**Background**

Machine shops want lathes and machining centres to run through the night from pallets of blanks. We make loading cells and sell them through machine-tool dealers, whose fitters install and service them with hand tools and a fork-lift. We need a floor-standing six-axis pallet-loading robot, with its gripping tool, to stand between 1,200 x 800 mm pallets and the machine door. The controller cabinet is bought and stands apart.

**Goals**

- Payload 45 kg, tool included, with its centre of gravity up to 200 mm ahead of the tool face and 100 mm off its axis.
- Reach 2,606 mm from the base axis to the wrist centre, and a full turn of the base.
- Base, shoulder and elbow at 150 degrees/s or more; wrist axes at 220 or more.
- The wrist bends 110 degrees each way. Forearm and tool each make a full turn both ways with air and signals connected.
- Exchange a finished part for a blank in one visit to the machine, and blow the seat clean. Parts weigh up to 12 kg and are 60 to 75 mm wide where gripped.
- Repeatability 0.2 mm at full reach.

**Constraints**

- 300 robots a year, at a works cost below 30,000 euros each without the cabinet.
- Under 850 kg with everything that fixes it to the floor; that fixing stays within 1.1 m square on a concrete floor.
- Supply: 400 V three-phase, 2.5 kW on average; air at 6 bar.
- Coolant mist and chips: IP54.
- Tool face to ISO 9409-1-100-6-M8, for customers' own tools.
- A runaway axis must be stopped mechanically.
- We machine, grind, cut gears, work sheet, weld and assemble. Regular suppliers cast, forge, extrude, mould, harden and coat, and sell drives and pneumatics.

---

**What the shoulder has to hold**

I start with the arm stretched out level, because that sizes everything behind it. The reach splits into 150 mm from the base axis to the shoulder, 1,150 to the elbow, and a forearm of 1,295 set 170 above the elbow axis: 150 + 1,150 + √(1,295² + 170²) = 2,606 mm.

The payload's centre lies up to √(375² + 100²) = 388 mm from the wrist centre, as the tool face is 175 ahead of it. About the shoulder it weighs 441 N x 2.84 m = 1.25 kN m. I estimate the arm's own share at 2.5 kN m, so the shoulder holds about 3.8. The elbow holds 0.75 + 0.47 = 1.2 kN m, the wrist bend about 0.18.

A balancer would relieve the shoulder, but it adds a second moving link beside the arm and more for a dealer to service. I leave it out and take a 162:1 reducer of 3,720 N m rated and 9,300 peak. At full stretch with full load there is then nothing in reserve, so I keep weight off the far end.

That decides where the wrist motors go. Three 1 kW motors weigh 13 kg. At the wrist they would add about 13 x 9.81 x 1.5 = 190 N m at the shoulder compared with a place behind the elbow. They go behind the elbow and drive through three concentric shafts. The price is more gears, and more play.

**Six drives from three motor sizes**

The harness must rise through the middle of the base axis, so that motor cannot sit there. It stands beside the axis, and a 22-tooth pinion drives an 88-tooth gear on a hollow 34:1 reducer: 136:1 in all. Shoulder and elbow motors lie on their axes and drive their reducers directly.

| Axis | Ratio | Speed, deg/s | Motor, rpm | Rated / peak, N m |
|---|---|---|---|---|
| Base | 136 | 180 | 4,080 | 1,960 / 4,900 |
| Shoulder | 162 | 180 | 4,860 | 3,720 / 9,300 |
| Elbow | 156 | 180 | 4,680 | 1,550 / 4,000 |
| Forearm | 120 | 250 | 5,000 | 380 / 950 |
| Wrist bend | 120 | 250 | 5,000 | 300 / 750 |
| Tool | 82 | 360 | 4,920 | 170 / 425 |

All six are bought 400 V servo motors for 5,000 rpm. Each has a brake, which holds the arm while the machine cuts, so waiting costs little power. The reducers are bought cycloidal units whose main bearings also carry the joints. The forearm's unit carries a long overhang: 441 N x 1.39 m plus about 0.33 kN m of its own weight is 0.94 kN m, against 1.66 rated.

The wrist's middle shaft, a 30 mm tube over a metre long, turns at 2,500 rpm. The forearm is split 630 mm ahead of the elbow, and a steady bearing sits at that joint to keep the tube from whirling.

**Iron behind the elbow, aluminium ahead of it**

At 300 a year the hollow links are sand castings: a die would not pay, and weldments would need many plates and still all the boring. The base is cast iron; turret and lower arm are ductile iron. From the elbow outward the castings are A356 aluminium, since each kilogram there counts at the shoulder. Sand casting asks for draft, rounded corners, core openings and 3 mm of stock on machined faces.

The lower arm is a box about 130 x 109 mm with 8 mm walls. If the shoulder's whole peak reached its middle, 9.3 kN m over roughly 125,000 mm³ gives about 75 MPa, under a third of the 250 MPa at which common ductile iron yields.

Most covers, brackets and trays are laser-cut sheet, folded where they need depth. Spur gears are hobbed from 16MnCr5 and case-hardened. The base pair is then ground, to 0.1 mm of play; left as hobbed it would need 0.25. We cut no bevel teeth, so the six mitre gears are stock items, finished to order. The long shafts are cut from bought ground shafting.

**Holding on to the floor, and stopping**

Bolted straight to concrete, the base's four screws stand 370 mm apart the short way, and a shoulder stop pulls each with 9.3 / 0.37 / 2 = 12.6 kN. An octagonal plate, 980 across its flats and 25 thick, spreads this to eight M16 anchors on a circle of 824: 4 x 9.3 / (8 x 0.824) = 5.6 kN each. Thrust at shoulder height adds to this, and the total has still to be set against the anchors' rating in concrete. The plate weighs 155 kg. At 45 thick the robot would pass 850 kg.

A fixed stop on the base axis would cost (48 + 30) / 205 rad, or 22 degrees, of the full turn. So a 40 mm pin on the base meets a dog that slides 46 mm either way under the turret. The drive's peak gives 4,900 / 0.205 = 24 kN there, and bends the pin with about 200 MPa. A crash at full speed bends it for good, and it is replaced. Shoulder and elbow meet buffered posts. Whether pin and posts stop a loaded arm at full speed isn't shown: its energy has to be worked out against what they can absorb, before release.

The wrist bend ends on polyurethane pads, one on top of the head's nose and one below. At 125 degrees the bare head would clear its neck by only 128 x sin 55° - 64 - 40 = 0.9 mm. So the bend is limited to 115, and the pads, which stand out 10 mm, meet the neck at 117: 128 x sin 63° - 64 - 40 = 10 mm. The drive's peak presses a pad with 750 / 0.058 = 13 kN, at a place where the neck is solid. What a crash at full speed does to a pad is to be tested.

**Air and signals past a turning wrist**

The wrist reducers' hollows are full of shafts, so five hoses and the sensor leads run outside in a 34 mm conduit. With a fixed loop, a full turn would either pull it taut or leave it hanging in the way. I run it round a sheave of 100 mm radius on a sprung slider above the elbow. The slider travels 256 mm and pays out 512. Two springs of 0.223 N/mm, compressed by 85 to 341 mm, push with 38 to 152 N together, so the conduit feels half: 19 to 76 N. A sensor halts the robot 8 mm before the slider's stop.

Inside the arm, the leads lie in a slack loop in the base and in sleeved loops outside shoulder and elbow, so they twist instead of stretching.

**Two grippers, one visit**

One gripper would have to put the finished part down before fetching the blank. Two stand back to back on a block, with a nozzle between them. Their jaws open from 52 to 84 mm. At 900 N a jaw and a friction of 0.25, 2 x 900 x 0.25 = 450 N holds a 12 kg part of 118 N. At full stretch the part is 2.9 m from the base axis, and at 180 degrees/s the swing also pulls with 12 x 3.14² x 2.9 = 343 N. With a part held far out the controller slows the arm until the grip is twice swing and weight together, which leaves the base about 130 degrees/s and the shoulder little more. Tool and two parts come to about 38 kg.

**Building and servicing it**

The turret gets its reducer and stop, then the base, and the pair goes on the floor plate. Lower arm, elbow and forearm follow. The wrist is built and its gears set on a bench, then bolted on. The harness is drawn in before the covers close; conduit and gripper come last. Each grease room has an inlet and an outlet. The base reducer drains under the deck, so the connector plate must come off for that. Socket screws suit the fitters' hand tools. The fork-lift's part is open: the castings have M10 threads for eyebolts and brackets, but an M10 eyebolt bears 230 kg straight up and less at a slant, so the lift must be worked out and the threads enlarged if need be.

**Check against the brief**

- Payload at full reach: narrowly missed for steady work, by estimate. The shoulder holds about 3.8 kN m against 3.72 rated, so a fully loaded arm may pass through full stretch but should not work there for long. The shoulder needs a larger reducer, rated clear of 3.8, at some cost in mass and new seats. At rest the other axes have torque to spare: 1.2 of 1.55 kN m at the elbow, 0.18 of 0.38 and 0.30 at forearm and wrist bend, 0.04 of 0.17 at the tool; the tilt on the base's reducer, about 4 kN m at rest, has still to be checked against its rating.
- Reach: met, 2,606 mm. Base turn: met, 360 degrees.
- Speeds: met with empty grippers, 180 and at least 250 degrees/s. Missed with a 12 kg part held at full stretch, where the base may do only about 130 of the 150 asked, and the shoulder little more; 150 there needs 1,100 N a jaw.
- Wrist bend: met, 115 degrees each way, with the stops at 117. Fully back, the fingers pass the forearm's conduit guide by an estimated 42 mm; a gripped part reaches further, so paths must allow for it.
- Full turns with air connected: to be tested with the wrist straight, where 400 degrees on both axes take an estimated 480 mm of conduit, and the sensor allows 496. Missed when both are near their ends and the wrist is bent: the sensor then halts the robot. The slider needs more travel, by half the shortfall measured there, and so a longer tray.
- Exchange, part weight and width: met, with two grippers, 450 N of grip and jaws from 52 to 84 mm. Cleaning: a nozzle is fitted, but what its jet clears is to be tested. The narrow fingers resist swivel only by friction and tooth bite, so long blanks need slower moves or other jaws.
- Repeatability: to be tested. The base gears' 0.1 mm of play is 0.1 / 110 / 34 x 2,606 = 0.07 mm at full reach, and the wrist meshes and the reducers' own lost motion add to it; all these have yet to be summed. Unground, with 0.25 mm, the base gears alone would take 0.17.
- Mass: about 750 kg by estimate, to be weighed. Floor fixing: size met, 980 mm square; the anchors' load has still to be checked.
- Supply: 400 V and 6 bar met; average power to be tested.
- IP54: to be tested. O-rings and shaft seals close the drives; covers and valve box need sealant or gaskets, which aren't in the model yet.
- Tool face: met, six M8 on a 100 mm circle round a 63 mm recess. Mechanical stops: fitted on base, shoulder, elbow and wrist bend, their strength in a crash still open; forearm and tool have none, so missed there. Those two need trailing dogs that allow their full turns; the shoulder must carry their weight.
- Cost: not costed; suppliers' prices and our own hours must be summed against the 30,000 euros. Sand castings, three motor sizes, bought reducers, stock mitre gears and laser-cut sheet serve it.

**Not yet in the model that follows**

- These hold up release: shoulder reducer, stops on forearm and tool, gaskets or sealant for covers and valve box.
- These must be worked out before release, and strengthened if need be: stops in a crash, floor anchors, lifting threads.
- These can wait for the first trials: slider travel, stronger jaws.

design.py (build123d, millimetres) builds the pieces and their assembly, and ends with product, the parts list, where each made piece names the folder of its shop programs. Its other words: bodies: what moves as one, the first standing still; joins: how the copies of a body hold; joints: a tree, each at 0 in the pose drawn; stops: copies that meet at the end of a range; couples: gears, screws, belts and cables; springs: their two ends; cables: drawn only; order: each copy with the way it comes from, and how far; show: about six seconds of the product at work; stands: false if it is held, hung or bolted down; mounted: what a wall, door or bench holds; carries: the load of its use; yearly: how many are made in a year; spec: the ratings, loads, sizes and flows of such a product; drives: what moves each axis; tools: tool points with their payload. Part 1 of 5:

FILE: design.py
"""Six-axis pallet-loading robot: 45 kg, 2,606 mm reach, on its floor plate, with a double gripper."""

import math
from contextlib import contextmanager
from functools import cache
from typing import NamedTuple

from build123d import *


# ---------------------------------------------------------------- Axes
PLATE_THICK = 25
SHOULDER_X, SHOULDER_Z = 150, 565  # J2 from J1 and from the mounting face
ARM_LENGTH = 1150
ELBOW_OFFSET = 170
FOREARM_LENGTH = 1295
FLANGE_X = 175  # tool face from the wrist centre
BASE_HEADING, J1_POSE, J2_POSE, J3_POSE, J5_POSE = -90, 78, -46, -12, -34
LIMITS = {1: (-180, 180), 2: (-90, 135), 3: (-75, 195), 4: (-400, 400), 5: (-115, 115), 6: (-400, 400)}
OVERRUN = 2  # degrees beyond those limits, at which J1, J2, J3 and J5 meet their buffers

# Each link's frame: x forward, y to the robot's left, z up.
BASE = Pos(0, 0, PLATE_THICK) * Rot(0, 0, BASE_HEADING)
TURRET = BASE * Rot(0, 0, J1_POSE)
ARM = TURRET * Pos(SHOULDER_X, 0, SHOULDER_Z) * Rot(0, J2_POSE, 0)
ELBOW = ARM * Pos(0, 0, ARM_LENGTH) * Rot(0, -J3_POSE, 0)
FOREARM = ELBOW * Pos(0, 0, ELBOW_OFFSET)
WRIST = FOREARM * Pos(FOREARM_LENGTH, 0, 0)
HEAD = WRIST * Rot(0, -J5_POSE, 0)

# ---------------------------------------------------------------- Shop standards
STOCK = 3  # left on castings where they are machined
DRAFT, BLEND = 1.5, 5  # degrees; the radius in a casting's corners
EDGE = 0.5  # lead-in on turned edges
LEAD_IN = 1  # on milled seats
SLIP, TIGHT, SNUG = 0.04, 0.03, 0.01  # on the diameter: a pilot's clearance, a press fit's interference, a bearing ring's
MILLED_SLIP, DRIVEN = 0.15, 0.09  # the same for a pilot in a milled seat, and for a long press fit
FLOAT = 0.02  # round a bearing ring that must slide, and in a bonded bore
PITCH = {3: 0.5, 4: 0.7, 5: 0.8, 6: 1, 8: 1.25, 10: 1.5, 12: 1.75, 16: 2, 20: 2.5}
TAP_DRILL = {3: 2.5, 4: 3.3, 5: 4.2, 6: 5, 8: 6.8, 10: 8.5, 12: 10.2, 16: 14, 20: 17.5}
CLEARANCE = {3: 3.4, 4: 4.5, 5: 5.5, 6: 6.6, 8: 9, 10: 11, 12: 13.5, 16: 18, 20: 22}
COUNTERBORE = {4: 8, 5: 10, 6: 11, 8: 15, 10: 18, 12: 20, 20: 40}
CAP_HEAD = {3: (5.5, 2.5), 4: (7, 3), 5: (8.5, 4), 6: (10, 5), 8: (13, 6), 10: (16, 8), 12: (18, 10), 20: (30, 17)}  # ISO 4762: head, key
LOCK_NUTS = {4: (7, 5), 5: (8, 6.2), 6: (10, 7)}  # ISO 10511: across flats, high
MOTOR_KEYS = {14: (5, 5, 18, 3), 24: (8, 7, 32, 4), 28: (8, 7, 40, 4)}  # DIN 6885, by shaft: width, height, length, depth in the shaft
DRILL_POINT = 140
DOWELS = {6: 16, 8: 20, 12: 32}  # length by diameter; half of it stands in each piece
DIAMONDS = {6: (5.97, 1), 8: (7.92, 1.6)}  # diamond pins of those lengths, by shank: the head's diameter, the width of its two lands
SPRING_PINS = {6: (1.2, 0.6), 12: (2.5, 1)}  # ISO 8752, where several pins share a load: wall, and slit as it sits in its hole
ZERO_MARK = (3, 2)  # a drilled dot; the two of an axis face each other at its zero
UP = (Align.CENTER, Align.CENTER, Align.MIN)
DOWN = (Align.CENTER, Align.CENTER, Align.MAX)
FLIP = Rot(180, 0, 0)


def top(z, x=0, y=0):
    return Plane((x, y, z), x_dir=(1, 0, 0), z_dir=(0, 0, 1))


def bottom(z, x=0, y=0):
    return Plane((x, y, z), x_dir=(1, 0, 0), z_dir=(0, 0, -1))


def right(y, x=0, z=0):
    """Its points are (x, z)."""
    return Plane((x, y, z), x_dir=(1, 0, 0), z_dir=(0, -1, 0))


def left(y, x=0, z=0):
    """Its points are (x, -z)."""
    return Plane((x, y, z), x_dir=(1, 0, 0), z_dir=(0, 1, 0))


def front(x, y=0, z=0):
    """Its points are (y, z)."""
    return Plane((x, y, z), x_dir=(0, 1, 0), z_dir=(1, 0, 0))


def rear(x, y=0, z=0):
    """Its points are (-y, z)."""
    return Plane((x, y, z), x_dir=(0, -1, 0), z_dir=(-1, 0, 0))


def polar(radius, angle):
    return radius * math.cos(math.radians(angle)), radius * math.sin(math.radians(angle))


def circle_of(count, diameter, start=None):
    return [polar(diameter / 2, (180 / count if start is None else start) + k * 360 / count) for k in range(count)]


def corners_of(width, height, x=0, y=0):
    return [(x + a * width / 2, y + b * height / 2) for a, b in ((1, 1), (-1, 1), (-1, -1), (1, -1))]


def rise(run, angle):
    return run * math.tan(math.radians(angle))


class Holes(NamedTuple):
    """Holes at points of a face that looks out of the metal. kind: drill, flat, tap or ream; sink: a counterbore's diameter and depth."""
    face: Plane
    points: list
    d: float
    depth: float
    kind: str = "drill"
    sink: tuple = ()

    @property
    def drill_d(self):
        return {"tap": TAP_DRILL.get(self.d), "ream": round(self.d) - (0.2 if self.d < 13 else 0.5)}.get(self.kind, self.d)

    @property
    def drill_depth(self):
        return self.depth + {"tap": 2 * PITCH.get(self.d, 0), "ream": 1}.get(self.kind, 0)

    @property
    def places(self):
        return [self.face.location * Pos(*point) for point in self.points]

    def moved(self, place):
        return self._replace(face=Plane(place * self.face.location))

    def within(self, place):
        return self.moved(place.inverse())

    @property
    def mate(self):
        """Dowel holes as the piece that lies on the face has them."""
        return Holes(Plane(self.face.location * FLIP), [(x, -y) for x, y in self.points], self.d, self.depth + 0.5, self.kind)

    def reversed(self, thick):
        """Through holes as seen from the other side of a wall, as far as their counterbores."""
        return Holes(Plane(self.face.offset(-thick).location * FLIP), [(x, -y) for x, y in self.points], self.d, thick + 0.5 - (self.sink[1] if self.sink else 0))


def dowel_holes(face, points, d=6):
    return Holes(face, points, d, DOWELS[d] / 2, "ream")


def zero_mark(face):
    return Holes(face.offset(0.5), [(0, 0)], *ZERO_MARK)


def grease_port(face, long):
    """The passage, and the thread for its plug."""
    return Holes(face, [(0, 0)], TAP_DRILL[10], long), Holes(face, [(0, 0)], 10, 13, "tap")


def radial(axis, angle, radius):
    """A face on a barrel round the z axis of a plane."""
    return Plane(axis.location * Rot(0, 0, angle) * Rot(0, 90, 0) * Pos(0, 0, radius))


class Bolts(NamedTuple):
    """Screws at points of a face: through grip (sunk by sink) into the piece below."""
    face: Plane
    points: list
    size: int
    length: int
    grip: float
    sink: float = 0

    @property
    def clear(self):
        return Holes(self.face, self.points, CLEARANCE[self.size], self.grip + 0.5, sink=(COUNTERBORE[self.size], self.sink) if self.sink else ())

    @property
    def tapped(self):
        engaged = self.length + self.sink - self.grip
        return Holes(self.face.offset(-self.grip), self.points, self.size, engaged + 2 * PITCH[self.size], "tap")

    @property
    def places(self):
        return [self.face.location * Pos(*point, -self.sink) for point in self.points]

    def passing(self, sheet):
        """Clear holes in a sheet below, where a nut takes the screw."""
        return Holes(self.face.offset(-self.grip), self.points, CLEARANCE[self.size], sheet)

    def moved(self, place):
        return self._replace(face=Plane(place * self.face.location))


class Seat(NamedTuple):
    """A stepped bore in a face: (diameter, depth) from the mouth inward. Each step has a lead-in, unless it lies behind a narrow shoulder."""
    face: Plane
    steps: list

    def leads_in(self, k):
        return k == 0 or self.steps[k - 1][0] - self.steps[k][0] > 20

    def outline(self, stock=0):
        points, z = [(0, 0)], 0
        for k, (d, depth) in enumerate(self.steps):
            r = d / 2 - stock
            points += [(r + LEAD_IN, z), (r, z - LEAD_IN)] if self.leads_in(k) and not stock else [(r, z)]
            z = -depth + (stock if depth != self.steps[-1][1] else 0)
            points.append((r, z))
        return [*points, (0, z)]


class Turned(NamedTuple):
    """A turned shape along z from start: (diameter, up to z) outside and inside; a bore of 0 is solid."""
    start: float
    outside: list
    inside: list = []
    edge: float = EDGE

    @property
    def end(self):
        return self.outside[-1][1]

    def contour(self, steps, way):
        """(r, z) with the proud edges chamfered; way is 1 outside and -1 inside."""
        points, z0 = [], self.start
        for k, (d, z1) in enumerate(steps):
            r = d / 2
            for z, inward, other in ((z0, 1, k - 1), (z1, -1, k + 1)):
                step = way * (r - steps[other][0] / 2) if 0 <= other < len(steps) else self.edge
                edge = min(self.edge, step) if d and step > 0 else 0
                points += [(r - way * edge, z), (r, z + inward * edge)][::inward] if edge else [(r, z)]
            z0 = z1
        return [p for k, p in enumerate(points) if k == 0 or math.dist(p, points[k - 1]) > 1e-6]

    @property
    def outline(self):
        return self.contour(self.outside, 1) + self.contour(self.inside or [(0, self.end)], -1)[::-1]


class Keyway(NamedTuple):
    """A parallel key (DIN 6885) on the +x side of a shaft of diameter d, its middle at z."""
    d: float
    z: float = 0
    motor: bool = False

    @property
    def size(self):
        """Width, height, length; hollow shafts take the low form."""
        return MOTOR_KEYS[self.d][:3] if self.motor else (4, 4, 10) if self.d <= 14 else (6, 4, 10)

    @property
    def floor(self):
        return self.d / 2 - (MOTOR_KEYS[self.d][3] if self.motor else 2.2)

    @property
    def roof(self):
        return self.floor + self.size[1] + 0.2


class Groove(NamedTuple):
    """Cut from a diameter d to its floor, between start and end. z: where a snap ring in it starts."""
    d: float
    floor: float
    start: float
    end: float
    z: float = 0


CLIPS = {  # snap rings without lugs, type SW on shafts and SB in bores, by their seat: name, groove, thickness, radial width
    12: ("Shaft circlip", 11.5, 1, 1.3), 30: ("Shaft circlip 30", 29.2, 1.5, 2.3), 50: ("Shaft circlip 50", 48.8, 1.5, 2.3),
    21: ("Circlip 21", 21.5, 1, 1.75), 28: ("Circlip 28", 28.7, 1.2, 1.75), 42: ("Circlip", 43.2, 1.5, 2.3), 65: ("Circlip 65", 66.2, 1.5, 2.3)}
CLIP_PLAY, CLIP_ROOM = 0.1, 3.5  # a groove's extra width, under what the ring holds; from there to the end of the shaft or bore


def clip_groove(d, z, way):
    """For the ring that bears on a face at z, and lies toward way from it."""
    _, floor, thick, _ = CLIPS[d]
    return Groove(d, floor, *sorted((z - way * CLIP_PLAY, z + way * thick)), min(z, z + way * thick))


# ---------------------------------------------------------------- Features that many pieces share
@cache
def spun(points):
    """The solid that an outline of (r, z) gives about z."""
    with BuildPart() as solid:
        with BuildSketch(Plane.XZ):
            Polygon(*points, align=None)
        revolve(axis=Axis.Z)
    return solid.part


def spin(points, face=Plane.XY, mode=Mode.ADD):
    add(face.location * spun(tuple(points)), mode=mode)


def drill(*sets):
    for holes in sets:
        r, core = holes.d / 2, holes.drill_d / 2
        tip = 0 if holes.kind == "flat" else rise(core, 90 - DRILL_POINT / 2)
        mouth = [(holes.sink[0] / 2, 0), (holes.sink[0] / 2, -holes.sink[1]), (r, -holes.sink[1])] if holes.sink else [(r, 0)]
        below = [(core, -holes.depth), (core, -holes.drill_depth)] if core < r else []
        tool = spun(((0, 0), *mouth, (r, -holes.depth), *below, (0, -holes.drill_depth - tip)))
        add([place * tool for place in holes.places], mode=Mode.SUBTRACT)


def bore(*seats):
    for seat in seats:
        spin(seat.outline(), seat.face, Mode.SUBTRACT)


def cut_grooves(*grooves, face=Plane.XY):
    for g in grooves:
        beyond = g.d + math.copysign(1, g.d - g.floor)
        spin(ring(*sorted((g.floor, beyond)), g.start, g.end, 0), face, Mode.SUBTRACT)


def face_off(face, across=None):
    """Takes the stock off a face: all of it, or over a round pad."""
    if across:
        spin([(0, 0), (across / 2, 0), (across / 2, STOCK + 1), (0, STOCK + 1)], face, Mode.SUBTRACT)
    else:
        split(bisect_by=face, keep=Keep.BOTTOM)


def tangents(circles):
    """For circles (x, y, r) in anticlockwise order: the straight from each to the next, and its outward angle."""
    for (x0, y0, r0), (x1, y1, r1) in zip(circles, circles[1:] + circles[:1]):
        out = math.degrees(math.atan2(y1 - y0, x1 - x0) - math.acos((r0 - r1) / math.hypot(x1 - x0, y1 - y0)))
        u, v = polar(1, out)
        yield (x0 + r0 * u, y0 + r0 * v), (x1 + r1 * u, y1 + r1 * v), out


def grown(circles, by):
    return [(x, y, r + by) for x, y, r in circles]


def hull(circles, face=Plane.XY):
    """The outline that a band makes round circles (x, y, r)."""
    runs, edges = list(tangents(circles)), []
    for (x, y, r), (_, a, before), (b, c, after) in zip(circles, runs[-1:] + runs, runs):
        u, v = polar(r, before + (after - before) % 360 / 2)
        edges += [Edge.make_three_point_arc(a, (x + u, y + v), b), Edge.make_line(b, c)]
    return face.location * Face(Wire(edges))


def drafted(outline, height, edge=0, draft=DRAFT):
    """A cast boss or wall: an outline drawn up with draft, its far edge rounded."""
    with BuildPart() as solid:
        extrude(outline, amount=height, taper=draft)
        if edge:
            fillet(solid.faces().filter_by(GeomType.PLANE).sort_by(Axis(outline.center(), outline.normal_at()))[-1].edges(), edge)
    return solid.part


def turned_over(circles):
    """The same circles as the opposite face sees them."""
    return [(x, -y, r) for x, y, r in circles[::-1]]


def faceted(facets, radius, inset=0):
    """The solid within facets (a point, the outward normal), its edges rounded."""
    with BuildPart() as solid:
        Box(4000, 4000, 4000)
        for point, normal in facets:
            split(bisect_by=Plane(point, z_dir=normal).offset(-inset - radius), keep=Keep.BOTTOM)
        offset(amount=radius, kind=Kind.ARC)
    return solid.part


def folded(path, thick, y0, y1):
    """Sheet bent along path (x, z), which follows its underside; the inside radius is one thickness."""
    corners = [Vector(x, 0, z) for x, z in path]
    ways = [(b - a).normalized() for a, b in zip(corners, corners[1:])]
    ups = [Vector(-way.Z, 0, way.X) for way in ways]
    sides = []
    for lift in (0, thick):
        edges, last = [], corners[0] + ups[0] * lift
        for corner, w0, w1, u0, u1 in zip(corners[1:], ways, ways[1:], ups, ups[1:]):
            radius = 2 * thick if w1.dot(u0) > 0 else -thick
            centre = corner + (u0 + u1) * (radius / (1 + u0.dot(u1)))
            a, b, c = (centre - u * (radius - lift) for u in (u0, (u0 + u1).normalized(), u1))
            edges += [Edge.make_line(last, a), Edge.make_three_point_arc(a, b, c)]
            last = c
        sides += [*edges, Edge.make_line(last, corners[-1] + ups[-1] * lift)]
    ends = [Edge.make_line(corners[k], corners[k] + ups[k] * thick) for k in (0, -1)]
    return Solid.extrude(Pos(0, y0, 0) * Face(Wire.combine(sides + ends)[0]), (0, y1 - y0, 0))


def key_slot(key, height):
    with BuildPart() as solid:
        with BuildSketch(front(key.floor, z=key.z)):
            SlotOverall(key.size[2], key.size[0], rotation=90)
        extrude(amount=height)
    return solid.part


def cut_keyways(*keys):
    add([key_slot(key, key.size[1]) for key in keys], mode=Mode.SUBTRACT)


def broach(key, start, end):
    with Locations((key.roof / 2, 0, start)):
        Box(key.roof, key.size[0], end - start, align=UP, mode=Mode.SUBTRACT)


# Off each tooth. A spur mesh has 0.2 in the wrist, of which the quench may take 0.09; the mitre gears and the J1 pair are ground after it, and the J1 mesh has 0.1
BACKLASH, GROUND_BACKLASH, J1_BACKLASH = 0.05, 0.04, 0.05  # times the module; in mm; in mm


def tooth_flank(module, teeth, backlash):
    """(radius, half the tooth's angle) from root to tip of a 20 degree involute."""
    pitch, angle = module * teeth / 2, math.radians(20)
    involute = lambda a: math.tan(a) - a
    at_base = (math.pi * module / 2 - backlash) / (2 * pitch) + involute(angle)
    return [(r, math.degrees(at_base - involute(math.acos(min(1, pitch * math.cos(angle) / r))))) for r in (pitch + module * k for k in (-1.25, -0.65, -0.1, 0.45, 1))]


def spur_gaps(module, teeth, start, end, backlash):
    """What the hob takes away; a tooth stands on +x."""
    flank, step = tooth_flank(module, teeth, backlash), 360 / teeth
    with BuildPart() as gaps:
        with BuildSketch(top(start)):
            with BuildLine():
                one, other = [polar(r, a) for r, a in flank], [polar(r, step - a) for r, a in flank]
                Spline(*one)
                Spline(*other)
                Line(one[0], other[0])
                Polyline(one[-1], polar(flank[-1][0] + module, step / 2), other[-1])
            make_face()
        extrude(amount=end - start)
    return [Rot(0, 0, k * step) * gaps.part for k in range(teeth)]


# ---------------------------------------------------------------- Bought drives
class Motor(NamedTuple):
    """Flange face at z = 0, shaft toward -z. lengths: to the end of the stator, the brake and the encoder cap."""
    name: str
    square: float
    flange: float
    pilot: float
    circle: float
    screw: tuple
    shaft: tuple
    lengths: tuple
    brake_d: float
    cap_d: float
    kg: tuple  # stator, rotor, a bearing, brake, encoder

    @property
    def bolts(self):
        return Bolts(top(self.flange), circle_of(4, self.circle), *self.screw, self.flange)

    @property
    def key(self):
        return Keyway(self.shaft[0], 3 + MOTOR_KEYS[self.shaft[0]][2] / 2 - self.shaft[1], True)

    @property
    def sockets(self):
        """Power and brake, then the encoder: where each angled plug stands."""
        return [(*polar((self.brake_d + self.cap_d) / 4, angle), self.lengths[1] + SOCKET_HIGH) for angle in (25, -25)]

    @property
    def plug_r(self):
        return (self.brake_d - self.cap_d) / 4 - 0.5

    @property
    def outlet(self):
        """Where the lead leaves a plug, toward +x."""
        return self.plug_r + 20, 0, self.plug_r + 4

    @property
    def bearings(self):
        return 4, self.lengths[0] - 14


SOCKET_HIGH, MOTOR_PILOT, MOTOR_BEARING = 8, 3, (10, 10)  # the bearing's section: across and along
LARGE = Motor("AC servo motor 400 V 4.5 kW continuous, 28 N m at 25 A (70 peak), to 5000 rpm, sealed shaft, with 24 V brake, absolute encoder and keyed angle plugs", 174, 17, 114.3, 200, (12, 30), (28, 58), (135, 188, 236), 150, 90, (14, 5, 0.08, 3.6, 0.3))
MEDIUM = Motor("AC servo motor 400 V 2.7 kW continuous, 12 N m at 12 A (32 peak), to 5000 rpm, sealed shaft, with 24 V brake, absolute encoder and keyed angle plugs", 130, 14, 110, 145, (8, 30), (24, 50), (125, 170, 215), 122, 74, (7, 2.6, 0.07, 2, 0.2))
SMALL = Motor("AC servo motor 400 V 1 kW continuous, 4 N m at 4 A (10 peak), to 5000 rpm, sealed shaft, with 24 V brake, absolute encoder and keyed angle plugs", 90, 10, 80, 100, (6, 20), (14, 30), (80, 110, 150), 84, 50, (2.6, 0.7, 0.05, 0.8, 0.12))


class Reducer(NamedTuple):
    """Output face at z = 0, input toward +z. case: (diameter, up to z) from its start; the last step is its pilot."""
    name: str
    ratio: int
    output_d: float
    bore: float
    start: float
    case: list
    race: float
    case_bolts: Bolts
    output_bolts: Bolts
    kg: tuple  # case, carrier, a bearing, input
    face_seal: float  # the circle round which the output face has its O-ring
    pins: tuple  # the pins that clock it: diameter, their points in the carrier, their points in the case

    @property
    def carrier_dowels(self):
        return dowel_holes(bottom(0), self.pins[1], self.pins[0])

    @property
    def case_dowels(self):
        return dowel_holes(top(self.seat), self.pins[2], self.pins[0])

    @property
    def seat(self):
        return self.case[-2][1]

    @property
    def pilot(self):
        return self.case[-1][0]

    @property
    def end(self):
        return self.case[-1][1]

    @property
    def bearings(self):
        return self.start + 6, self.end - 4 - self.race


J1_UNIT = Reducer("hollow cycloidal reducer 34:1 1960 N m", 34, 260, 100, 8, [(340, 98), (286, 108)], 16,
                  Bolts(bottom(8), circle_of(12, 312, 19), 12, 60, 90, 50), Bolts(bottom(-27), circle_of(12, 200), 12, 45, 27, 2), (25, 26, 1.5, 1.6), 114,
                  (8, [(100, 0)], [polar(156, 86)]))  # two of the case's screws straddle the J1 pinion
J2_UNIT = Reducer("cycloidal reducer 162:1 3720 N m", 162, 222, 44, 22, [(255, 60), (295, 85), (255, 97)], 12,
                  Bolts(bottom(60), circle_of(16, 277), 12, 45, 25), Bolts(bottom(-25), circle_of(16, 176), 12, 45, 25, 2), (11.2, 23.5, 0.75, 0.55), 114,
                  (8, [(88, 0)], [(138.5, 0)]))
J3_UNIT = Reducer("cycloidal reducer 156:1 1600 N m", 156, 180, 38, 18, [(202, 49), (238, 74), (202, 87)], 10,
                  Bolts(bottom(49), circle_of(12, 222), 10, 45, 25), Bolts(bottom(-20), circle_of(12, 140), 10, 35, 20, 2), (6.4, 13.5, 0.42, 0.35), 114,
                  (8, [(70, 0)], [(111, 0)]))
J4_UNIT = Reducer("hollow cycloidal reducer 60:1 380 N m, on taper roller bearings for 1660 N m of tilt (3320 in a stop)", 60, 120, 52, 6, [(138, 13), (176, 46), (136, 72)], 11,
                  Bolts(bottom(13), circle_of(10, 156), 8, 40, 33, 9), Bolts(bottom(-14), circle_of(10, 84), 10, 30, 14), (4, 3.6, 0.18, 0.9), 64,
                  (8, [(42, 0)], [(78, 0)]))
J5_UNIT = Reducer("hollow cycloidal reducer 60:1 300 N m", 60, 90, 36, 8, [(128, 44), (100, 49)], 5,
                  Bolts(top(58), [polar(57, s * a) for a in (20, 60, 100, 160) for s in (1, -1)], 6, 20, 14, 7), Bolts(bottom(-12), circle_of(8, 64), 8, 20, 12, 5), (1.8, 1.5, 0.05, 0.28), 75,
                  (6, circle_of(4, 64, 0), [polar(59, 130)]))  # four spring pins help the screws to carry the peak torque into the aluminium head
J6_UNIT = Reducer("cycloidal reducer 41:1 170 N m", 41, 80, 22, 3, [(122, 34), (128, 52), (90, 78)], 5,
                  Bolts(bottom(3), circle_of(8, 115), 6, 30, 49, 31), Bolts(bottom(-17), circle_of(8, 46), 8, 20, 17, 8.5), (2.6, 1.9, 0.05, 0.2), 26,
                  (6, [(34, 0)], [(57.5, 0)]))
RUN = 0.05  # between the fixed and the turning parts of a bought unit
CORD = 2.5  # O-ring section
GROOVE = (7.75, 0.8 * CORD)  # its groove: how much wider than the pilot, and how deep for a squeeze of 20%


def ring(bore_d, outside_d, start, end, edge=EDGE):
    return Turned(start, [(outside_d, end)], [(bore_d, end)], edge).outline


def sealed_seat(face, pilot, depth):
    """A spigot's seat, with a recess at its mouth for an O-ring."""
    return Seat(face, [(pilot + GROOVE[0], GROOVE[1]), (pilot, depth)])


def o_ring_groove(pilot, z, way):
    """A face groove round a pilot, cut from z toward way."""
    spin(ring(pilot + 1, pilot + GROOVE[0], *sorted((z, z + way * GROOVE[1])), 0), mode=Mode.SUBTRACT)


@cache
def make_stator(size):
    m = MOTORS[size]
    with BuildPart() as stator:
        with BuildSketch():
            Rectangle(m.square, m.square)
            Circle(m.circle / 2 + 0.8 * m.screw[0], mode=Mode.INTERSECT)
        extrude(amount=m.flange)
        with BuildSketch():
            RegularPolygon(m.square / 2 - 2, 8, major_radius=False, rotation=22.5)
        extrude(amount=m.lengths[0])
        spin(Turned(-MOTOR_PILOT, [(m.pilot - SLIP, 1)]).outline)
        seat, (low, high) = m.shaft[0] + 2 * MOTOR_BEARING[0], m.bearings
        room = [(m.shaft[0] + 1, low), (seat, low + MOTOR_BEARING[1] + 2), (m.square / 2 + 1, high - 2), (seat, high + MOTOR_BEARING[1]), (m.shaft[0] + 1, m.lengths[0])]
        spin(Turned(-MOTOR_PILOT, room, edge=0).outline, mode=Mode.SUBTRACT)
        o_ring_groove(m.pilot, 0, 1)
        drill(m.bolts.clear)
    return stator.part


@cache
def make_rotor(size):
    m = MOTORS[size]
    (d, length), (low, high), brake = m.shaft, m.bearings, (m.lengths[0] + m.lengths[1]) / 2
    with BuildPart() as rotor:
        spin(Turned(-length, [(d, low + MOTOR_BEARING[1] + RUN), (d + 6, low + 16), (m.square / 2, high - 6), (d + 6, high - RUN), (d, brake), (m.brake_d - 24, brake + 5),
                              (d - 4, m.lengths[1] + 12), (m.cap_d - 16, m.lengths[1] + 14)]).outline)  # shaft, magnets, brake disc, code disc
        add(key_slot(m.key, m.key.size[1]))
    return rotor.part


@cache
def make_motor_bearing(size):
    d = MOTORS[size].shaft[0]
    with BuildPart() as bearing:
        spin(ring(d + 2 * RUN, d + 2 * MOTOR_BEARING[0], 0, MOTOR_BEARING[1]))
    return bearing.part


@cache
def make_brake(size):
    m = MOTORS[size]
    disc = (m.lengths[0] + m.lengths[1]) / 2
    with BuildPart() as brake:
        spin(Turned(m.lengths[0], [(m.brake_d, m.lengths[1])], [(m.shaft[0] + 2, disc - 0.3), (m.brake_d - 20, disc + 5.3), (m.shaft[0], m.lengths[1])], 0).outline)
        with Locations(m.sockets[0]):
            Cylinder(m.plug_r, SOCKET_HIGH, align=DOWN)
    return brake.part


@cache
def make_encoder(size):
    m = MOTORS[size]
    with BuildPart() as cap:
        spin(Turned(m.lengths[1], [(m.cap_d, m.lengths[2])], [(m.cap_d - 8, m.lengths[2] - 16), (0, m.lengths[2])], 0).outline)
        fillet(cap.edges().sort_by(Axis.Z)[-1], 8)
        with Locations(m.sockets[1]):
            Cylinder(m.plug_r + 1.5, SOCKET_HIGH, align=DOWN)
    return cap.part


@cache
def make_motor_plug(size):
    """It swivels on its socket. The insert passes the grommets' holes on its lead, and the angled shell is closed over it afterwards."""
    m = MOTORS[size]
    long, _, high = m.outlet
    with BuildPart() as plug:
        spin(Turned(0, [(2 * m.plug_r, high + m.plug_r + 1)], edge=1).outline)
        spin(Turned(0, [(2 * m.plug_r - 2, long - 6), (1.5 * m.plug_r, long)]).outline, front(0, 0, high))
    return plug.part


@cache
def make_reducer_case(axis):
    u = UNITS[axis]
    low, high = u.bearings
    steps = [*u.case[:-1], (u.pilot - SLIP, u.end)]
    with BuildPart() as case:
        spin(Turned(u.start, steps, [(u.output_d + 1, low + u.race), (u.output_d - u.race, high), (u.output_d + 1, u.end)]).outline)
        o_ring_groove(u.pilot, u.seat, -1)
        drill(reducer_holes(axis)[0], u.case_dowels)
        if axis in (1, 4, 6):  # where the case lies beside the next link
            drill(zero_mark(radial(top(u.start + 3.5), 90, u.case[0][0] / 2)))
    return case.part


def reducer_holes(axis):
    u = UNITS[axis]
    return u.case_bolts.tapped if u.case_bolts.face.z_dir.Z > 0 else u.case_bolts.clear, u.output_bolts.tapped


@cache
def make_reducer_carrier(axis):
    u = UNITS[axis]
    low, high = u.bearings
    collar = u.end - 20
    with BuildPart() as carrier:
        spin(Turned(0, [(u.output_d - SLIP, low - RUN), (u.output_d - 2 * u.race, high + u.race + RUN), (u.output_d - SLIP, u.end)],
                    [(u.bore, collar - RUN), (u.bore + 6, collar + 6 + RUN), (u.bore, u.end)]).outline)
        o_ring_groove(u.face_seal, 0, 1)
        drill(reducer_holes(axis)[1], u.carrier_dowels)
    return carrier.part


@cache
def make_main_bearing(axis):
    u = UNITS[axis]
    with BuildPart() as bearing:
        spin(ring(u.output_d - 2 * u.race + 2 * RUN, u.output_d + 1, 0, u.race))
    return bearing.part


@cache
def make_reducer_input(axis):
    u = UNITS[axis]
    collar = u.end - 20
    outside, inside = INPUT_ENDS[axis]
    with BuildPart() as shaft:
        spin(Turned(collar - 14, [(u.bore - 2, collar), (u.bore + 6 - 2 * RUN, collar + 6), (u.bore - 2, u.end + 2), *outside], inside).outline)
        if axis == 1:
            drill(CENTRE_GEAR_BOLTS.tapped.within(J1_AT))
        elif axis in (2, 3, 4):
            broach(Keyway(inside[-1][0], motor=axis < 4), inside[-2][1], inside[-1][1])
        else:
            add(key_slot(INPUT_KEYS[axis], INPUT_KEYS[axis].size[1]))
        if axis == 5:
            cut_grooves(J5_INPUT_GROOVE)
    return shaft.part


MOTORS = {"large": LARGE, "medium": MEDIUM, "small": SMALL}
UNITS = {1: J1_UNIT, 2: J2_UNIT, 3: J3_UNIT, 4: J4_UNIT, 5: J5_UNIT, 6: J6_UNIT}
INPUT_ENDS = {  # each input shaft beyond its reducer: steps outside, steps inside
    1: ([(130, 120), (90 - SLIP, 125)], [(76, 125)]),
    2: ([(42, 135)], [(0, 85), (LARGE.shaft[0], 135)]),
    3: ([(36, 115)], [(0, 72), (MEDIUM.shaft[0], 115)]),
    4: ([(60, 140)], [(36, 107), (44, 117), (50, 140)]),
    5: ([(34, 61), (30 + SNUG, 76.5)], [(17, 71), (21 - SNUG, 76.5)]),
    6: ([(20, 121.5), (12, 138)], []),
}
INPUT_KEYS, J5_INPUT_GROOVE = {5: Keyway(30, 67), 6: Keyway(12, 131.5)}, clip_groove(30, 73, 1)

BEARINGS = {"6001": (12, 28, 8), "6801": (12, 21, 5), "6805": (25, 37, 7), "6806": (30, 42, 7), "6810": (50, 65, 7)}  # bore, outside, width; all sealed on both sides


@cache
def make_bearing_ring(number, outer):
    d, outside, width = BEARINGS[number]
    third = (outside - d) / 3
    with BuildPart() as race:
        track = [(d + third, width / 3), (d + third + 1.4, 2 * width / 3), (d + third, width)]
        groove = [(across + 2 * RUN, z + end * RUN) for (across, z), end in zip(track, (-1, 1, 0))]
        spin(Turned(0, [(outside, width)], groove, 0.3).outline if outer else Turned(0, track, [(d, width)], 0.3).outline)
    return race.part


@cache
def make_screw(size, length):
    head, key = CAP_HEAD[size]
    with BuildPart() as screw:
        spin([(0, -length), (size / 2 - 0.6, -length), (size / 2, 0.6 - length), (size / 2, 0), (head / 2, 0), (head / 2, 0.9 * size), (head / 2 - 0.1 * size, size), (0, size)])
        with BuildSketch(top(size)):
            RegularPolygon(key / 2, 6, major_radius=False)
        extrude(amount=-0.55 * size, mode=Mode.SUBTRACT)
    return screw.part


@cache
def make_ring(bore_d, outside_d, high):
    """Washers, bushes and lip seals."""
    with BuildPart() as part:
        spin(ring(bore_d, outside_d, 0, high, 0.3))
    return part.part


def make_circlip(d):
    _, floor, thick, band = CLIPS[d]
    with BuildPart() as clip:
        spin(ring(*sorted((floor, floor + math.copysign(2 * band, d - floor))), 0, thick, 0))
        Box(d, round(d / 6), 2 * thick, align=(Align.MIN, Align.CENTER, Align.CENTER), mode=Mode.SUBTRACT)
    return clip.part


@cache
def make_o_ring(bore_d):
    with BuildPart() as part:
        Torus((bore_d + CORD) / 2, CORD / 2)
    return part.part


@cache
def make_key(d):
    with BuildPart() as key:
        add(Pos(-Keyway(d).floor, 0, 0) * key_slot(Keyway(d), Keyway(d).size[1]))
    return key.part


@cache
def make_dowel(d, length):
    with BuildPart() as dowel:
        spin(Turned(0, [(d, length)], edge=0.8).outline)
    return dowel.part


@cache
def make_diamond_pin(d):
    """The round shank is pressed in. The head bears on two lands, and is relieved along x."""
    (head, land), half = DIAMONDS[d], DOWELS[d] / 2
    with BuildPart() as pin:
        spin(Turned(0, [(d, half), (head, 2 * half)], edge=0.8).outline)
        with BuildSketch(top(half)):
            Rectangle(2 * d, 2 * d)
            side = [(land / 2, -d / 2), (d / 3, 0), (land / 2, d / 2)]
            Polygon(*side, *[(-x, -y) for x, y in side], align=None, mode=Mode.SUBTRACT)
        extrude(amount=half, mode=Mode.SUBTRACT)
    return pin.part


def make_spring_pin(d):
    wall, slit = SPRING_PINS[d]
    with BuildPart() as pin:
        spin(ring(d - 2 * wall, d, 0, DOWELS[d]))
        Box(d, slit, DOWELS[d], align=(Align.MIN, Align.CENTER, Align.MIN), mode=Mode.SUBTRACT)
    return pin.part


@cache
def make_hex_part(thread, length, flats, high, tip=(), passage=0):
    """Anchors, plugs and fittings: a thread below z = 0, a hexagon above it."""
    with BuildPart() as part:
        spin(Turned(-length, [(thread, high), *tip]).outline)
        with BuildSketch():
            RegularPolygon(flats / 2, 6, major_radius=False)
        extrude(amount=high)
        if passage:
            Hole(passage / 2)
    return part.part


@cache
def make_set_screw(size, length):
    """Headless plugs too."""
    with BuildPart() as part:
        spin(Turned(-length, [(size, 0)]).outline)
        with BuildSketch():
            RegularPolygon(size / 4, 6, major_radius=False)
        extrude(amount=-size / 2, mode=Mode.SUBTRACT)
    return part.part


@cache
def make_nut(thread, flats, high):
    with BuildPart() as nut:
        with BuildSketch():
            RegularPolygon(flats / 2, 6, major_radius=False)
            Circle(thread / 2, mode=Mode.SUBTRACT)
        extrude(amount=high)
    return nut.part


HARNESS_D, HARNESS_BORE, CUFF = 44, 40, 25  # the corrugated sleeve round the harness's two outer loops, and the cuff that holds its fixed end


@cache
def make_grommet(hole, wall, bundle, cuff=False):
    outside, inside = [(hole + 2, -wall), (hole, 0), (hole + 4, 3)], [(bundle + 6, 6 - wall)] * (cuff and wall > 10) + [(bundle, 3)]
    with BuildPart() as grommet:
        spin(Turned(-wall - 2, outside + [(HARNESS_D + 8, 3 + CUFF)] * cuff, inside + [(HARNESS_D, 3 + CUFF)] * cuff).outline)
    return grommet.part


class Mitre(NamedTuple):
    """A stock mitre gear with its cone's apex at z = 0, keyed on +x. Its boss is turned down to a hub that touches only a bearing's inner ring, and is faced to the measured mounting distance."""
    module: float
    teeth: int
    face: float
    bore: float
    start: float
    boss: tuple
    hub: tuple


BIG_MITRE, SMALL_MITRE = Mitre(2, 32, 10, 30, 27, (44, 37.5), (33.5, 42)), Mitre(1.5, 26, 8, 12, 14, (24, 26), (15, 30.5))  # bought, as the shop cuts no bevel teeth


@cache
def make_mitre_gear(g):
    slant = math.sqrt(0.5)
    cone = g.module * g.teeth / 2 / slant
    toe = 1 - g.face / cone
    back = lambda r, across=0: Vector(r * slant, across, (2 * cone - r) * slant)  # a point at the heel, r from the back cone's tip
    flank = [polar(r, a) for r, a in tooth_flank(g.module, g.teeth / slant, GROUND_BACKLASH)]
    flank = [(cone - 1.8 * g.module, flank[0][1]), *flank[1:]]
    heel = [back(r, -across) for r, across in flank] + [back(r, across) for r, across in flank[::-1]]
    hole = (g.bore + SLIP) / 2
    root, under = back(cone - 1.25 * g.module), back(flank[0][0])
    with BuildPart() as gear:
        spin([(hole + EDGE, g.start), (under.X * toe, g.start), (root.X * toe, root.Z * toe), (root.X, root.Z), (under.X - 1, under.Z + 1), (g.boss[0] / 2, under.Z + 1),
              (g.boss[0] / 2, g.boss[1]), (g.hub[0] / 2, g.boss[1]), (g.hub[0] / 2, g.hub[1]), (hole + EDGE, g.hub[1]), (hole, g.hub[1] - EDGE), (hole, g.start + EDGE)])
        tooth = Solid.make_loft([Wire.make_polygon([p * k for p in heel]) for k in (toe + 0.005, 0.995)], ruled=True)
        add([Rot(0, 0, k * 360 / g.teeth) * tooth for k in range(g.teeth)])
        broach(Keyway(g.bore), 0, g.hub[1])
    return gear.part


# ---------------------------------------------------------------- Floor plate
PLATE_FLATS, ANCHOR_CIRCLE = 980, 824
ANCHORS = Holes(top(PLATE_THICK), circle_of(8, ANCHOR_CIRCLE), CLEARANCE[16], PLATE_THICK)
JACK_HOLES = Holes(top(PLATE_THICK), circle_of(8, ANCHOR_CIRCLE + 70), 12, PLATE_THICK + 4, "tap")
FOOT_HIGH, WASHER_M20 = 30, (21, 37, 3)
FOOT_BOLTS = Bolts(top(FOOT_HIGH + 1), corners_of(370, 464, 15), 20, 55, FOOT_HIGH + 1, 3)
PLATE_THREADS = FOOT_BOLTS.tapped.moved(BASE)._replace(depth=PLATE_THICK + 5)
FOOT_DOWELS = dowel_holes(top(0), [(FOOT_BOLTS.points[0][0] - 70, y) for _, y in FOOT_BOLTS.points[::2]], 12)
PLATE_DOWEL_HOLES = Holes(FOOT_DOWELS.face, FOOT_DOWELS.points, FOOT_DOWELS.d - TIGHT, FOOT_DOWELS.depth + 0.5).moved(BASE)  # blind, and reamed under size to grip the dowels


GUARD_THICK, GUARD_LONG = 2, 160  # the hood over the plugs: x across the base, y back from it
GUARD_AT = Pos(-305, 0, 0) * Rot(0, 0, 90)
GUARD_PATH = [(-272, 0), (-245, 0), (-245, 145), (-150, 245), (150, 245), (245, 145), (245, 0), (272, 0)]
GUARD_BOLTS = Bolts(top(GUARD_THICK), corners_of(522, 70, 0, 55), 6, 12, GUARD_THICK)
GUARD_THREADS = GUARD_BOLTS.tapped.moved(BASE * GUARD_AT)


def make_plug_guard():
    with BuildPart() as guard:
        add(folded(GUARD_PATH, GUARD_THICK, 0, GUARD_LONG))
        drill(GUARD_BOLTS.clear)
    return guard.part


def make_floor_plate():
    with BuildPart() as plate:
        with BuildSketch() as outline:
            RegularPolygon(PLATE_FLATS / 2, 8, major_radius=False, rotation=22.5)
            fillet(outline.vertices(), 12)
        extrude(amount=PLATE_THICK)
        drill(ANCHORS, JACK_HOLES, PLATE_THREADS, GUARD_THREADS, PLATE_DOWEL_HOLES)
    return plate.part


# ---------------------------------------------------------------- Base
BASE_FRONT, BASE_REAR, BASE_HALF, BASE_HIGH, BASE_WALL = 200, -290, 208, 155, 12
BOX_HALF, BOX_EAVES, BOX_RIDGE, BOX_FRONT = 258, 100, (170, 161), -198  # the connector box across the back
J1_AT = Pos(0, 0, 157)
J1_BOSS = (300, 162)  # diameter and top
TUBE_BORE, TUBE_D, TUBE_TOP = 64, 70, 336  # cable tube
TUBE_BUSH = (60, 30, 4)  # a polyamide bush in each end keeps the leads off the steel: bore, length, round lip
BASE_SEAT = Seat(top(J1_BOSS[1]), [(J1_UNIT.output_d, J1_BOSS[1] - J1_AT.position.Z), (TUBE_D, 36)])
BASE_CEILING = J1_AT.position.Z - J1_UNIT.output_bolts.grip  # the deck is 25 thick from wall to wall
# The J1 reducer's grease drains at its lowest point, between the cable tube and the carrier; the plug is reached with the connector plate off
DRAIN_SEAT = Holes(bottom(BASE_CEILING, -48), [(0, 0)], 22, 2, "flat")
J1_DRAIN = grease_port(DRAIN_SEAT.face.offset(-DRAIN_SEAT.depth), J1_AT.position.Z - BASE_CEILING - DRAIN_SEAT.depth + 0.5)
BASE_RIB_X, BASE_RIB = 130, (16, 45)  # a rib across under each side of the boss: thick, deep
TURRET_WEB = 24  # the harness is gripped in a web of the base, and again in the turret's
BASE_PORT = Holes(front(TURRET_WEB / 2 - BASE_RIB_X), [(-135, 55)], 70, TURRET_WEB, "flat")
BASE_MARK = zero_mark(top(BASE_HIGH, 0, J1_UNIT.case[0][0] / 2 + 6))
BASE_DOWELS = [J1_UNIT.carrier_dowels.mate.moved(J1_AT), FOOT_DOWELS._replace(points=FOOT_DOWELS.points[:1]).mate]
FOOT_SLOT = FOOT_DOWELS.places[1] * SlotOverall(FOOT_DOWELS.d + 2, FOOT_DOWELS.d + SLIP, rotation=90).face()  # points at the first dowel, so the second only clocks the base
# The J1 stop pin stands in a socket. Its buffer takes the drive's 24 kN; a crash at full speed bends the mild steel pin at about 90 kN, and it is replaced
STOP_RADIUS, STOP_PAD_R, STOP_BOSS = 205, 30, (50, 90)  # the boss under the pad: radius, depth
STOP_PAD = top(J1_BOSS[1], -STOP_RADIUS)
STOP_PIN_D, STOP_PIN_HIGH, STOP_PIN_DEEP = 40, 66, 55
BUFFER = (36, 48, 30)  # the polyurethane sleeve of the J1, J2 and J3 stops: its seat, outside, length; its bore is 1 under the seat, so it grips
STOP_SOCKET = Seat(STOP_PAD, [(STOP_PIN_D, STOP_PIN_DEEP)])
STOP_PIN_BOLT = Bolts(STOP_PAD.offset(STOP_PIN_HIGH), [(0, 0)], 12, 120, STOP_PIN_HIGH + STOP_PIN_DEEP, 20)
BASE_BACK = rear(BASE_REAR)
BASE_WINDOW = [(222, 32, 10), (222, 82, 10), (152, 130, 10), (-152, 130, 10), (-222, 82, 10), (-222, 32, 10)]
CONNECTOR_PLATE = [(244, 9, 6), (244, 95, 6), (164, 152, 6), (-164, 152, 6), (-244, 95, 6), (-244, 9, 6)]
CONNECTOR_THICK = 4
CONNECTOR_BOLTS = Bolts(BASE_BACK.offset(CONNECTOR_THICK), [(s * y, z) for y, z in ((241, 12), (55, 12), (241, 93), (160, 150), (55, 150)) for s in (1, -1)], 6, 12, CONNECTOR_THICK)
BASE_FRONT_HOLES = Holes(front(BASE_FRONT), [(110, 70), (-110, 70)], 10, BASE_WALL + 6, "tap")  # for the fork-lift brackets
BASE_EYES = Holes(top(BASE_HIGH), [(165, 150), (165, -150), (-160, 150), (-160, -150)], 10, BASE_HIGH - BASE_CEILING + 4, "tap")  # for eyebolts
BOX_PAD, BOX_PAD_TOP = (52, 34, -243, 228), 126  # on each shoulder of the box: between its corners' centres, and its middle
BOX_PAD_HOLES = Holes(top(BOX_PAD_TOP), [(BOX_PAD[2] + x, s * 241) for x in (-18, 18) for s in (1, -1)], 8, 11, "tap")
BASE_SIDE_HOLES = [Holes(side(y, 150, 137), [(0, 0)], 10, 18, "tap") for side, y in ((left, BASE_HALF - 3), (right, 3 - BASE_HALF))]


def base_facets(high=BASE_HIGH):
    lean = rise(1, DRAFT)
    main = [((BASE_FRONT, 0, 0), (1, 0, lean)), ((BASE_REAR + 30, 0, 0), (-1, 0, lean)), ((0, 0, high), (0, 0, 1)), ((0, 0, -60), (0, 0, -1))]
    box = [((BASE_REAR - 40, 0, 0), (-1, 0, 0)), ((BOX_FRONT, 0, 0), (1, 0, lean)), ((0, 0, BOX_RIDGE[1]), (0, 0, 1)), main[-1]]
    for s in (1, -1):
        main += [((0, s * BASE_HALF, 0), (0, s, lean)), ((BASE_FRONT - 30, s * BASE_HALF, 0), (1, s, 2 * lean))]
        box += [((0, s * BOX_HALF, 0), (0, s, lean)), ((0, s * BOX_HALF, BOX_EAVES), (0, s * (BOX_RIDGE[1] - BOX_EAVES), BOX_HALF - BOX_RIDGE[0]))]
    return main, box


@cache
def base_skin():
    main, box = base_facets()
    with BuildPart() as skin:
        add(faceted(main, 12))
        add(faceted(box, 8))
        fillet(skin.edges(Select.NEW), 8)
        for s in (1, -1):  # a pad on each shoulder, and a foot rail down each side
            add(drafted(hull([(*at, 8) for at in corners_of(*BOX_PAD[:3], s * BOX_PAD[3])], top(BOX_EAVES - 10)), BOX_PAD_TOP - BOX_EAVES + 10, 3))
            rail = [(x, s * y, r) for x, y, r in ((202, 228, 32), (-235, 236, 18), (-235, 180, 18), (195, 180, 25))][::s]
            add(drafted(hull(rail, top(-STOCK)), FOOT_HIGH + STOCK, 4))
            fillet(skin.edges(Select.NEW), BLEND)
        spin([(0, BASE_HIGH - 5), (J1_BOSS[0] / 2 + 3, BASE_HIGH - 5), (J1_BOSS[0] / 2, J1_BOSS[1] + STOCK), (0, J1_BOSS[1] + STOCK)])
        fillet(skin.edges(Select.NEW), BLEND)
        spin([(0, -10), (STOP_PAD_R + 1, -10), (STOP_PAD_R, STOCK), (0, STOCK)], STOP_PAD)
        face_off(bottom(-STOCK))
        face_off(BASE_BACK.offset(STOCK))
    return skin.part

@cache
def base_room():
    main, box = base_facets(BASE_CEILING + BASE_WALL)
    (boss, deep), (y, z) = STOP_BOSS, BASE_PORT.points[0]
    with BuildPart() as room:
        add([faceted(main, 8, BASE_WALL), faceted(box, 6, BASE_WALL)])
        face_off(rear(BASE_REAR + 20))
        face_off(bottom(-STOCK))
        extrude(hull(BASE_WINDOW, BASE_BACK.offset(STOCK)), amount=-30)
        for x in (BASE_RIB_X, -BASE_RIB_X):
            add(drafted(hull([(*at, 4) for at in corners_of(BASE_RIB[0] - 8, 2 * BASE_HALF, x)], bottom(BASE_CEILING + 1)), BASE_RIB[1] + 1, 3), mode=Mode.SUBTRACT)
        web = [(y, z, BASE_PORT.d / 2 + 12), (y + 50, BASE_CEILING + 5, 10), (-BASE_HALF, BASE_CEILING + 5, 10), (-BASE_HALF, z - 37, 10)]
        extrude(hull(web, BASE_PORT.face), amount=-BASE_PORT.depth, mode=Mode.SUBTRACT)
        spin(ring(0, BASE_PORT.d, -BASE_PORT.depth, 0, 0), Plane(BASE_PORT.places[0]))
        spin([(0, -deep), (boss / 2, -deep), (boss - 2, -STOP_PIN_DEEP - 5), (boss, -8), (0, -8)], STOP_PAD, Mode.SUBTRACT)
        spin(ring(0, STOP_PIN_D - 2 * STOCK, STOCK - STOP_PIN_DEEP, STOCK, 0), STOP_PAD)
        spin([(0, 0), (TUBE_D / 2 - STOCK, 0), (TUBE_D / 2 - STOCK, J1_BOSS[1] + STOCK), (0, J1_BOSS[1] + STOCK)])
    return room.part


def make_base():
    with BuildPart() as base:
        add(base_skin())
        add(base_room(), mode=Mode.SUBTRACT)
        face_off(bottom(0))
        face_off(BASE_BACK)
        face_off(BASE_SEAT.face, J1_BOSS[0] + 10)
        face_off(STOP_PAD, 2 * STOP_PAD_R + 3)
        bore(BASE_SEAT, STOP_SOCKET)
        drill(FOOT_BOLTS.clear, J1_UNIT.output_bolts.clear.moved(J1_AT), STOP_PIN_BOLT.tapped, CONNECTOR_BOLTS.tapped, BASE_EYES, BASE_FRONT_HOLES, BASE_MARK, *BASE_DOWELS, BOX_PAD_HOLES, *BASE_SIDE_HOLES, DRAIN_SEAT, *J1_DRAIN)
        extrude(FOOT_SLOT, amount=BASE_DOWELS[1].depth, mode=Mode.SUBTRACT)
    return base.part


CABLE_TUBE = Turned(BASE_CEILING, [(TUBE_D + DRIVEN, J1_AT.position.Z), (78, J1_AT.position.Z + 6), (TUBE_D, TUBE_TOP)], [(TUBE_BORE, TUBE_TOP)], 1)
STOP_PIN = Turned(-STOP_PIN_DEEP, [(STOP_PIN_D - SLIP, STOP_PIN_HIGH - BUFFER[2]), (BUFFER[0], STOP_PIN_HIGH)], [(CLEARANCE[12], STOP_PIN_HIGH - STOP_PIN_BOLT.sink), (COUNTERBORE[12], STOP_PIN_HIGH)], 1)


def turned_piece(shape, *holes, keys=(), grooves=()):
    with BuildPart() as piece:
        spin(shape.outline)
        cut_grooves(*grooves)
        drill(*holes)
        if keys:
            cut_keyways(*keys)
    return piece.part


def make_cable_tube():
    return turned_piece(CABLE_TUBE)


def make_tube_bush():
    hole, long, lip = TUBE_BUSH
    with BuildPart() as bush:
        spin(Turned(-long, [(TUBE_BORE, 0), (TUBE_D - 1, lip)], [(hole, lip)], 0).outline)
        fillet(bush.edges().group_by(Axis.Z)[-1].sort_by(SortBy.RADIUS)[0], lip)
    return bush.part


def make_stop_pin():
    return turned_piece(STOP_PIN)


# The connector plate lies in the base's back: x to the robot's right, y up, z outward.
ON_PLATE = top(CONNECTOR_THICK)
SOCKET_AT = [(95, 80), (175, 66)]  # power, then signals
SOCKET_SPANS, SOCKET_WIDE, SOCKET_PROUD = (130, 83), 43, 26  # between the screws of bulkhead bases 24 B (six modules) and 10 B (three)
SOCKET_WINDOWS = [(35, span - 18) for span in SOCKET_SPANS]
SOCKET_BOLTS = Bolts(ON_PLATE.offset(4.5), [p for at, span in zip(SOCKET_AT, SOCKET_SPANS) for p in corners_of(32, span, *at)], 4, 8, 4.5)
BATTERY_SIZE, BATTERY_AT = (104, 92, 62), (-35, 72)
BATTERY_BOLTS = Bolts(ON_PLATE.offset(4), [(BATTERY_AT[0] + s * 60, BATTERY_AT[1]) for s in (1, -1)], 4, 8, 4)
BATTERY_LEAD = Holes(ON_PLATE, [BATTERY_AT], 10, CONNECTOR_THICK)
AIR_INLET = Holes(ON_PLATE, [(-175, 92)], 12.5, CONNECTOR_THICK)
EARTH_BOLT = Bolts(ON_PLATE.offset(1.6), [(-175, 48)], 6, 16, 1.6)


def through(holes, thick):
    """Tapped right through a sheet."""
    return holes._replace(depth=thick + 2 * PITCH[holes.d])


CONNECTOR_THREADS = [through(b.tapped, CONNECTOR_THICK) for b in (SOCKET_BOLTS, BATTERY_BOLTS, EARTH_BOLT)]


def make_connector_plate():
    with BuildPart() as plate:
        extrude(hull(CONNECTOR_PLATE), amount=CONNECTOR_THICK)
        with BuildSketch():
            for at, window in zip(SOCKET_AT, SOCKET_WINDOWS):
                with Locations(at):
                    RectangleRounded(*window, 3)
        extrude(amount=CONNECTOR_THICK, mode=Mode.SUBTRACT)
        drill(CONNECTOR_BOLTS.clear.within(BASE_BACK.location), BATTERY_LEAD, AIR_INLET, *CONNECTOR_THREADS)
    return plate.part


def make_socket(k):
    """A heavy-duty connector: bulkhead base, lever, insert and the controller cable's hood."""
    span, (wide, long), high = SOCKET_SPANS[k], SOCKET_WINDOWS[k], SOCKET_PROUD
    with BuildPart() as socket:
        Box(SOCKET_WIDE, span + 10, SOCKET_BOLTS.grip, align=UP)
        with Locations((0, 0, -12)):
            Box(wide - 2, long - 4, 12, align=UP)
        with BuildSketch():
            RectangleRounded(SOCKET_WIDE - 2, span - 12, 5)
        extrude(amount=high)
        with BuildSketch(top(high)):
            RectangleRounded(SOCKET_WIDE, span - 10, 6)
        extrude(amount=58, taper=3)
        for side, s in ((front, 1), (rear, -1)):  # the locking lever's cheek on each side
            extrude(hull([(0, high - 10, 6), (s * (span / 2 - 18), high + 6, 4), (0, high + 12, 5)][::s], side(s * (SOCKET_WIDE / 2 - 3))), amount=5)
        spin(Turned(high + 58, [(30, high + 68), (24, high + 84)]).outline)
        drill(Holes(top(SOCKET_BOLTS.grip), corners_of(32, span), CLEARANCE[4], SOCKET_BOLTS.grip))
    return socket.part


CELL = (26, 50)  # C size
CELLS_AT = corners_of(40, 40)  # they point in and out in turn
BATTERY_WALL, CELL_CONTACT = 3, (12, 3)
CELL_Z = BATTERY_WALL + CELL_CONTACT[1]
BATTERY_LID_Z = CELL_Z + CELL[1] - 4
BATTERY_LID_BOLTS = Bolts(top(BATTERY_SIZE[2]), [(42, 0), (-42, 0)], 4, 20, BATTERY_SIZE[2] - BATTERY_LID_Z)


def battery_half(start, end, floor):
    """From start to end, with the cells' pockets and contacts on the inner face floor."""
    extrude(hull(block_outline(BATTERY_SIZE, 6), top(start)), amount=end - start)
    drill(Holes(floor.offset(CELL[1] + CELL_CONTACT[1]), CELLS_AT, CELL[0] + 0.6, CELL[1] + CELL_CONTACT[1], "flat"))
    add([floor.location * Pos(*at) * spun(((0, 0), (CELL_CONTACT[0] / 2, 0), (3, CELL_CONTACT[1]), (0, CELL_CONTACT[1]))) for at in CELLS_AT])


def make_battery_box():
    with BuildPart() as box:
        with BuildSketch():
            SlotOverall(BATTERY_SIZE[0] + 30, 16)
        extrude(amount=BATTERY_BOLTS.grip)
        battery_half(0, BATTERY_LID_Z, top(BATTERY_WALL))
        drill(BATTERY_BOLTS.clear.within(Pos(*BATTERY_AT, CONNECTOR_THICK)), BATTERY_LID_BOLTS.tapped)
    return box.part


def make_battery_lid():
    with BuildPart() as lid:
        battery_half(BATTERY_LID_Z, BATTERY_SIZE[2], bottom(BATTERY_SIZE[2] - BATTERY_WALL))
        fillet(lid.edges().group_by(Axis.Z)[-1], 3)
        drill(BATTERY_LID_BOLTS.clear)
    return lid.part


def make_cell():
    return turned_piece(Turned(0, [(CELL[0], CELL[1] - 1.5), (7, CELL[1])]))


# ---------------------------------------------------------------- J1 gearing
class Gear(NamedTuple):
    """A spur gear: its turned blank, and teeth from start to end."""
    module: float
    teeth: int
    blank: Turned
    start: float
    end: float
    keyed: bool = True
    motor: bool = False  # on a motor's shaft and key
    set_screw: tuple = ()  # size and length, in the hub opposite the key
    grooves: tuple = ()
    backlash: float = 0  # off each tooth, where it is ground

    @property
    def lock(self):
        (hub, end), size = self.blank.outside[-1], self.set_screw[0]
        return through(Holes(rear(-hub / 2, 0, end - size - 1), [(0, 0)], size, 0, "tap"), (hub - self.bore) / 2)

    @property
    def bore(self):
        return self.blank.inside[-1][0]

    @property
    def key(self):
        return Keyway(round(self.bore), motor=self.motor)


def tip_d(module, teeth):
    return module * (teeth + 2)


def spur_gear(g, *holes):
    with BuildPart() as gear:
        spin(g.blank.outline)
        cut_grooves(*g.grooves)
        add(spur_gaps(g.module, g.teeth, g.start, g.end, g.backlash or BACKLASH * g.module), mode=Mode.SUBTRACT)
        if g.keyed:
            broach(g.key, g.blank.start, g.blank.end)
        drill(*holes, *[g.lock] if g.set_screw else [])
    return gear.part


J1_MODULE, J1_TEETH = 2.5, (22, 88)
J1_MOTOR_ANGLE, J1_MOTOR_Z = 236, 335
J1_MOTOR_XY = polar(J1_MODULE * sum(J1_TEETH) / 2, J1_MOTOR_ANGLE)
J1_MOTOR_AT = Pos(*J1_MOTOR_XY, J1_MOTOR_Z) * Rot(0, 0, J1_MOTOR_ANGLE + 180)
CENTRE_GEAR_Z, CENTRE_GEAR_WIDE = J1_AT.position.Z + INPUT_ENDS[1][0][0][1], 22
CENTRE_GEAR = Gear(J1_MODULE, J1_TEETH[1], Turned(0, [(tip_d(J1_MODULE, J1_TEETH[1]), CENTRE_GEAR_WIDE)], [(90, CENTRE_GEAR_WIDE)]), 0, CENTRE_GEAR_WIDE, False, backlash=J1_BACKLASH)
CENTRE_GEAR_BOLTS = Bolts(top(CENTRE_GEAR_Z + CENTRE_GEAR_WIDE), circle_of(6, 112), 8, 30, CENTRE_GEAR_WIDE)
CENTRE_GEAR_HOLES = CENTRE_GEAR_BOLTS.clear.within(Pos(0, 0, CENTRE_GEAR_Z))
J1_PINION = Gear(J1_MODULE, J1_TEETH[0], Turned(0, [(tip_d(J1_MODULE, J1_TEETH[0]), 26), (44, 42)], [(LARGE.shaft[0] + SNUG, 42)]), 0, 26, motor=True, set_screw=(6, 8), backlash=J1_BACKLASH)


def make_centre_gear():
    return spur_gear(CENTRE_GEAR, CENTRE_GEAR_HOLES)


def make_j1_pinion():
    return spur_gear(J1_PINION)


# ---------------------------------------------------------------- Turret
TURRET_FOOT = J1_AT.position.Z + J1_UNIT.seat
TURRET_DRUM = [(213, TURRET_FOOT - STOCK), (213, 268), (197, 271), (195, 291), (168, 320), (150, 326), (0, 331)]  # (r, z)
TURRET_LEFT, BARREL_R, ARM_SEAT_Y = 52, 168, 115
TURRET_WALL, TURRET_FLOOR = 11, 330
ROOF_PITCH, ROOF_BACK = 28, (-190, 543, 30)  # the back of the roof rises from this corner
BUCKET = [(175, 314, 22), (252, 445, 30), (260, 664, 22), (ROOF_BACK[0] + (656 - ROOF_BACK[1]) / rise(1, ROOF_PITCH), 656, 30), ROOF_BACK, (-190, 360, 30), (-155, 314, 22)]  # (x, z, r)
BUCKET_CHIN = Plane((0, -175, 294), z_dir=(0, -0.32, -1))
COVER_FACE = Plane(Pos(0, -265, 320) * Rot(60, 0, 0))  # the cover's joint leans in toward the top
TURRET_WINDOW = [(176, 358, 12), (243, 462, 12), (243, 645, 12), (24, 645, 12), (-182, 535, 12), (-182, 358, 12)]
ROOF_FACE = Plane(Pos(ROOF_BACK[0], 0, ROOF_BACK[1]) * Rot(0, -ROOF_PITCH, 0)).offset(ROOF_BACK[2] - 4)
HATCH = [(6, -300, 12), (6, 12, 12), (-182, 12, 12), (-182, -300, 12)]  # over the J1 motor
WING_THICK, WING_END = 6, 280  # the cover's wing lies on the roof and shuts that hatch
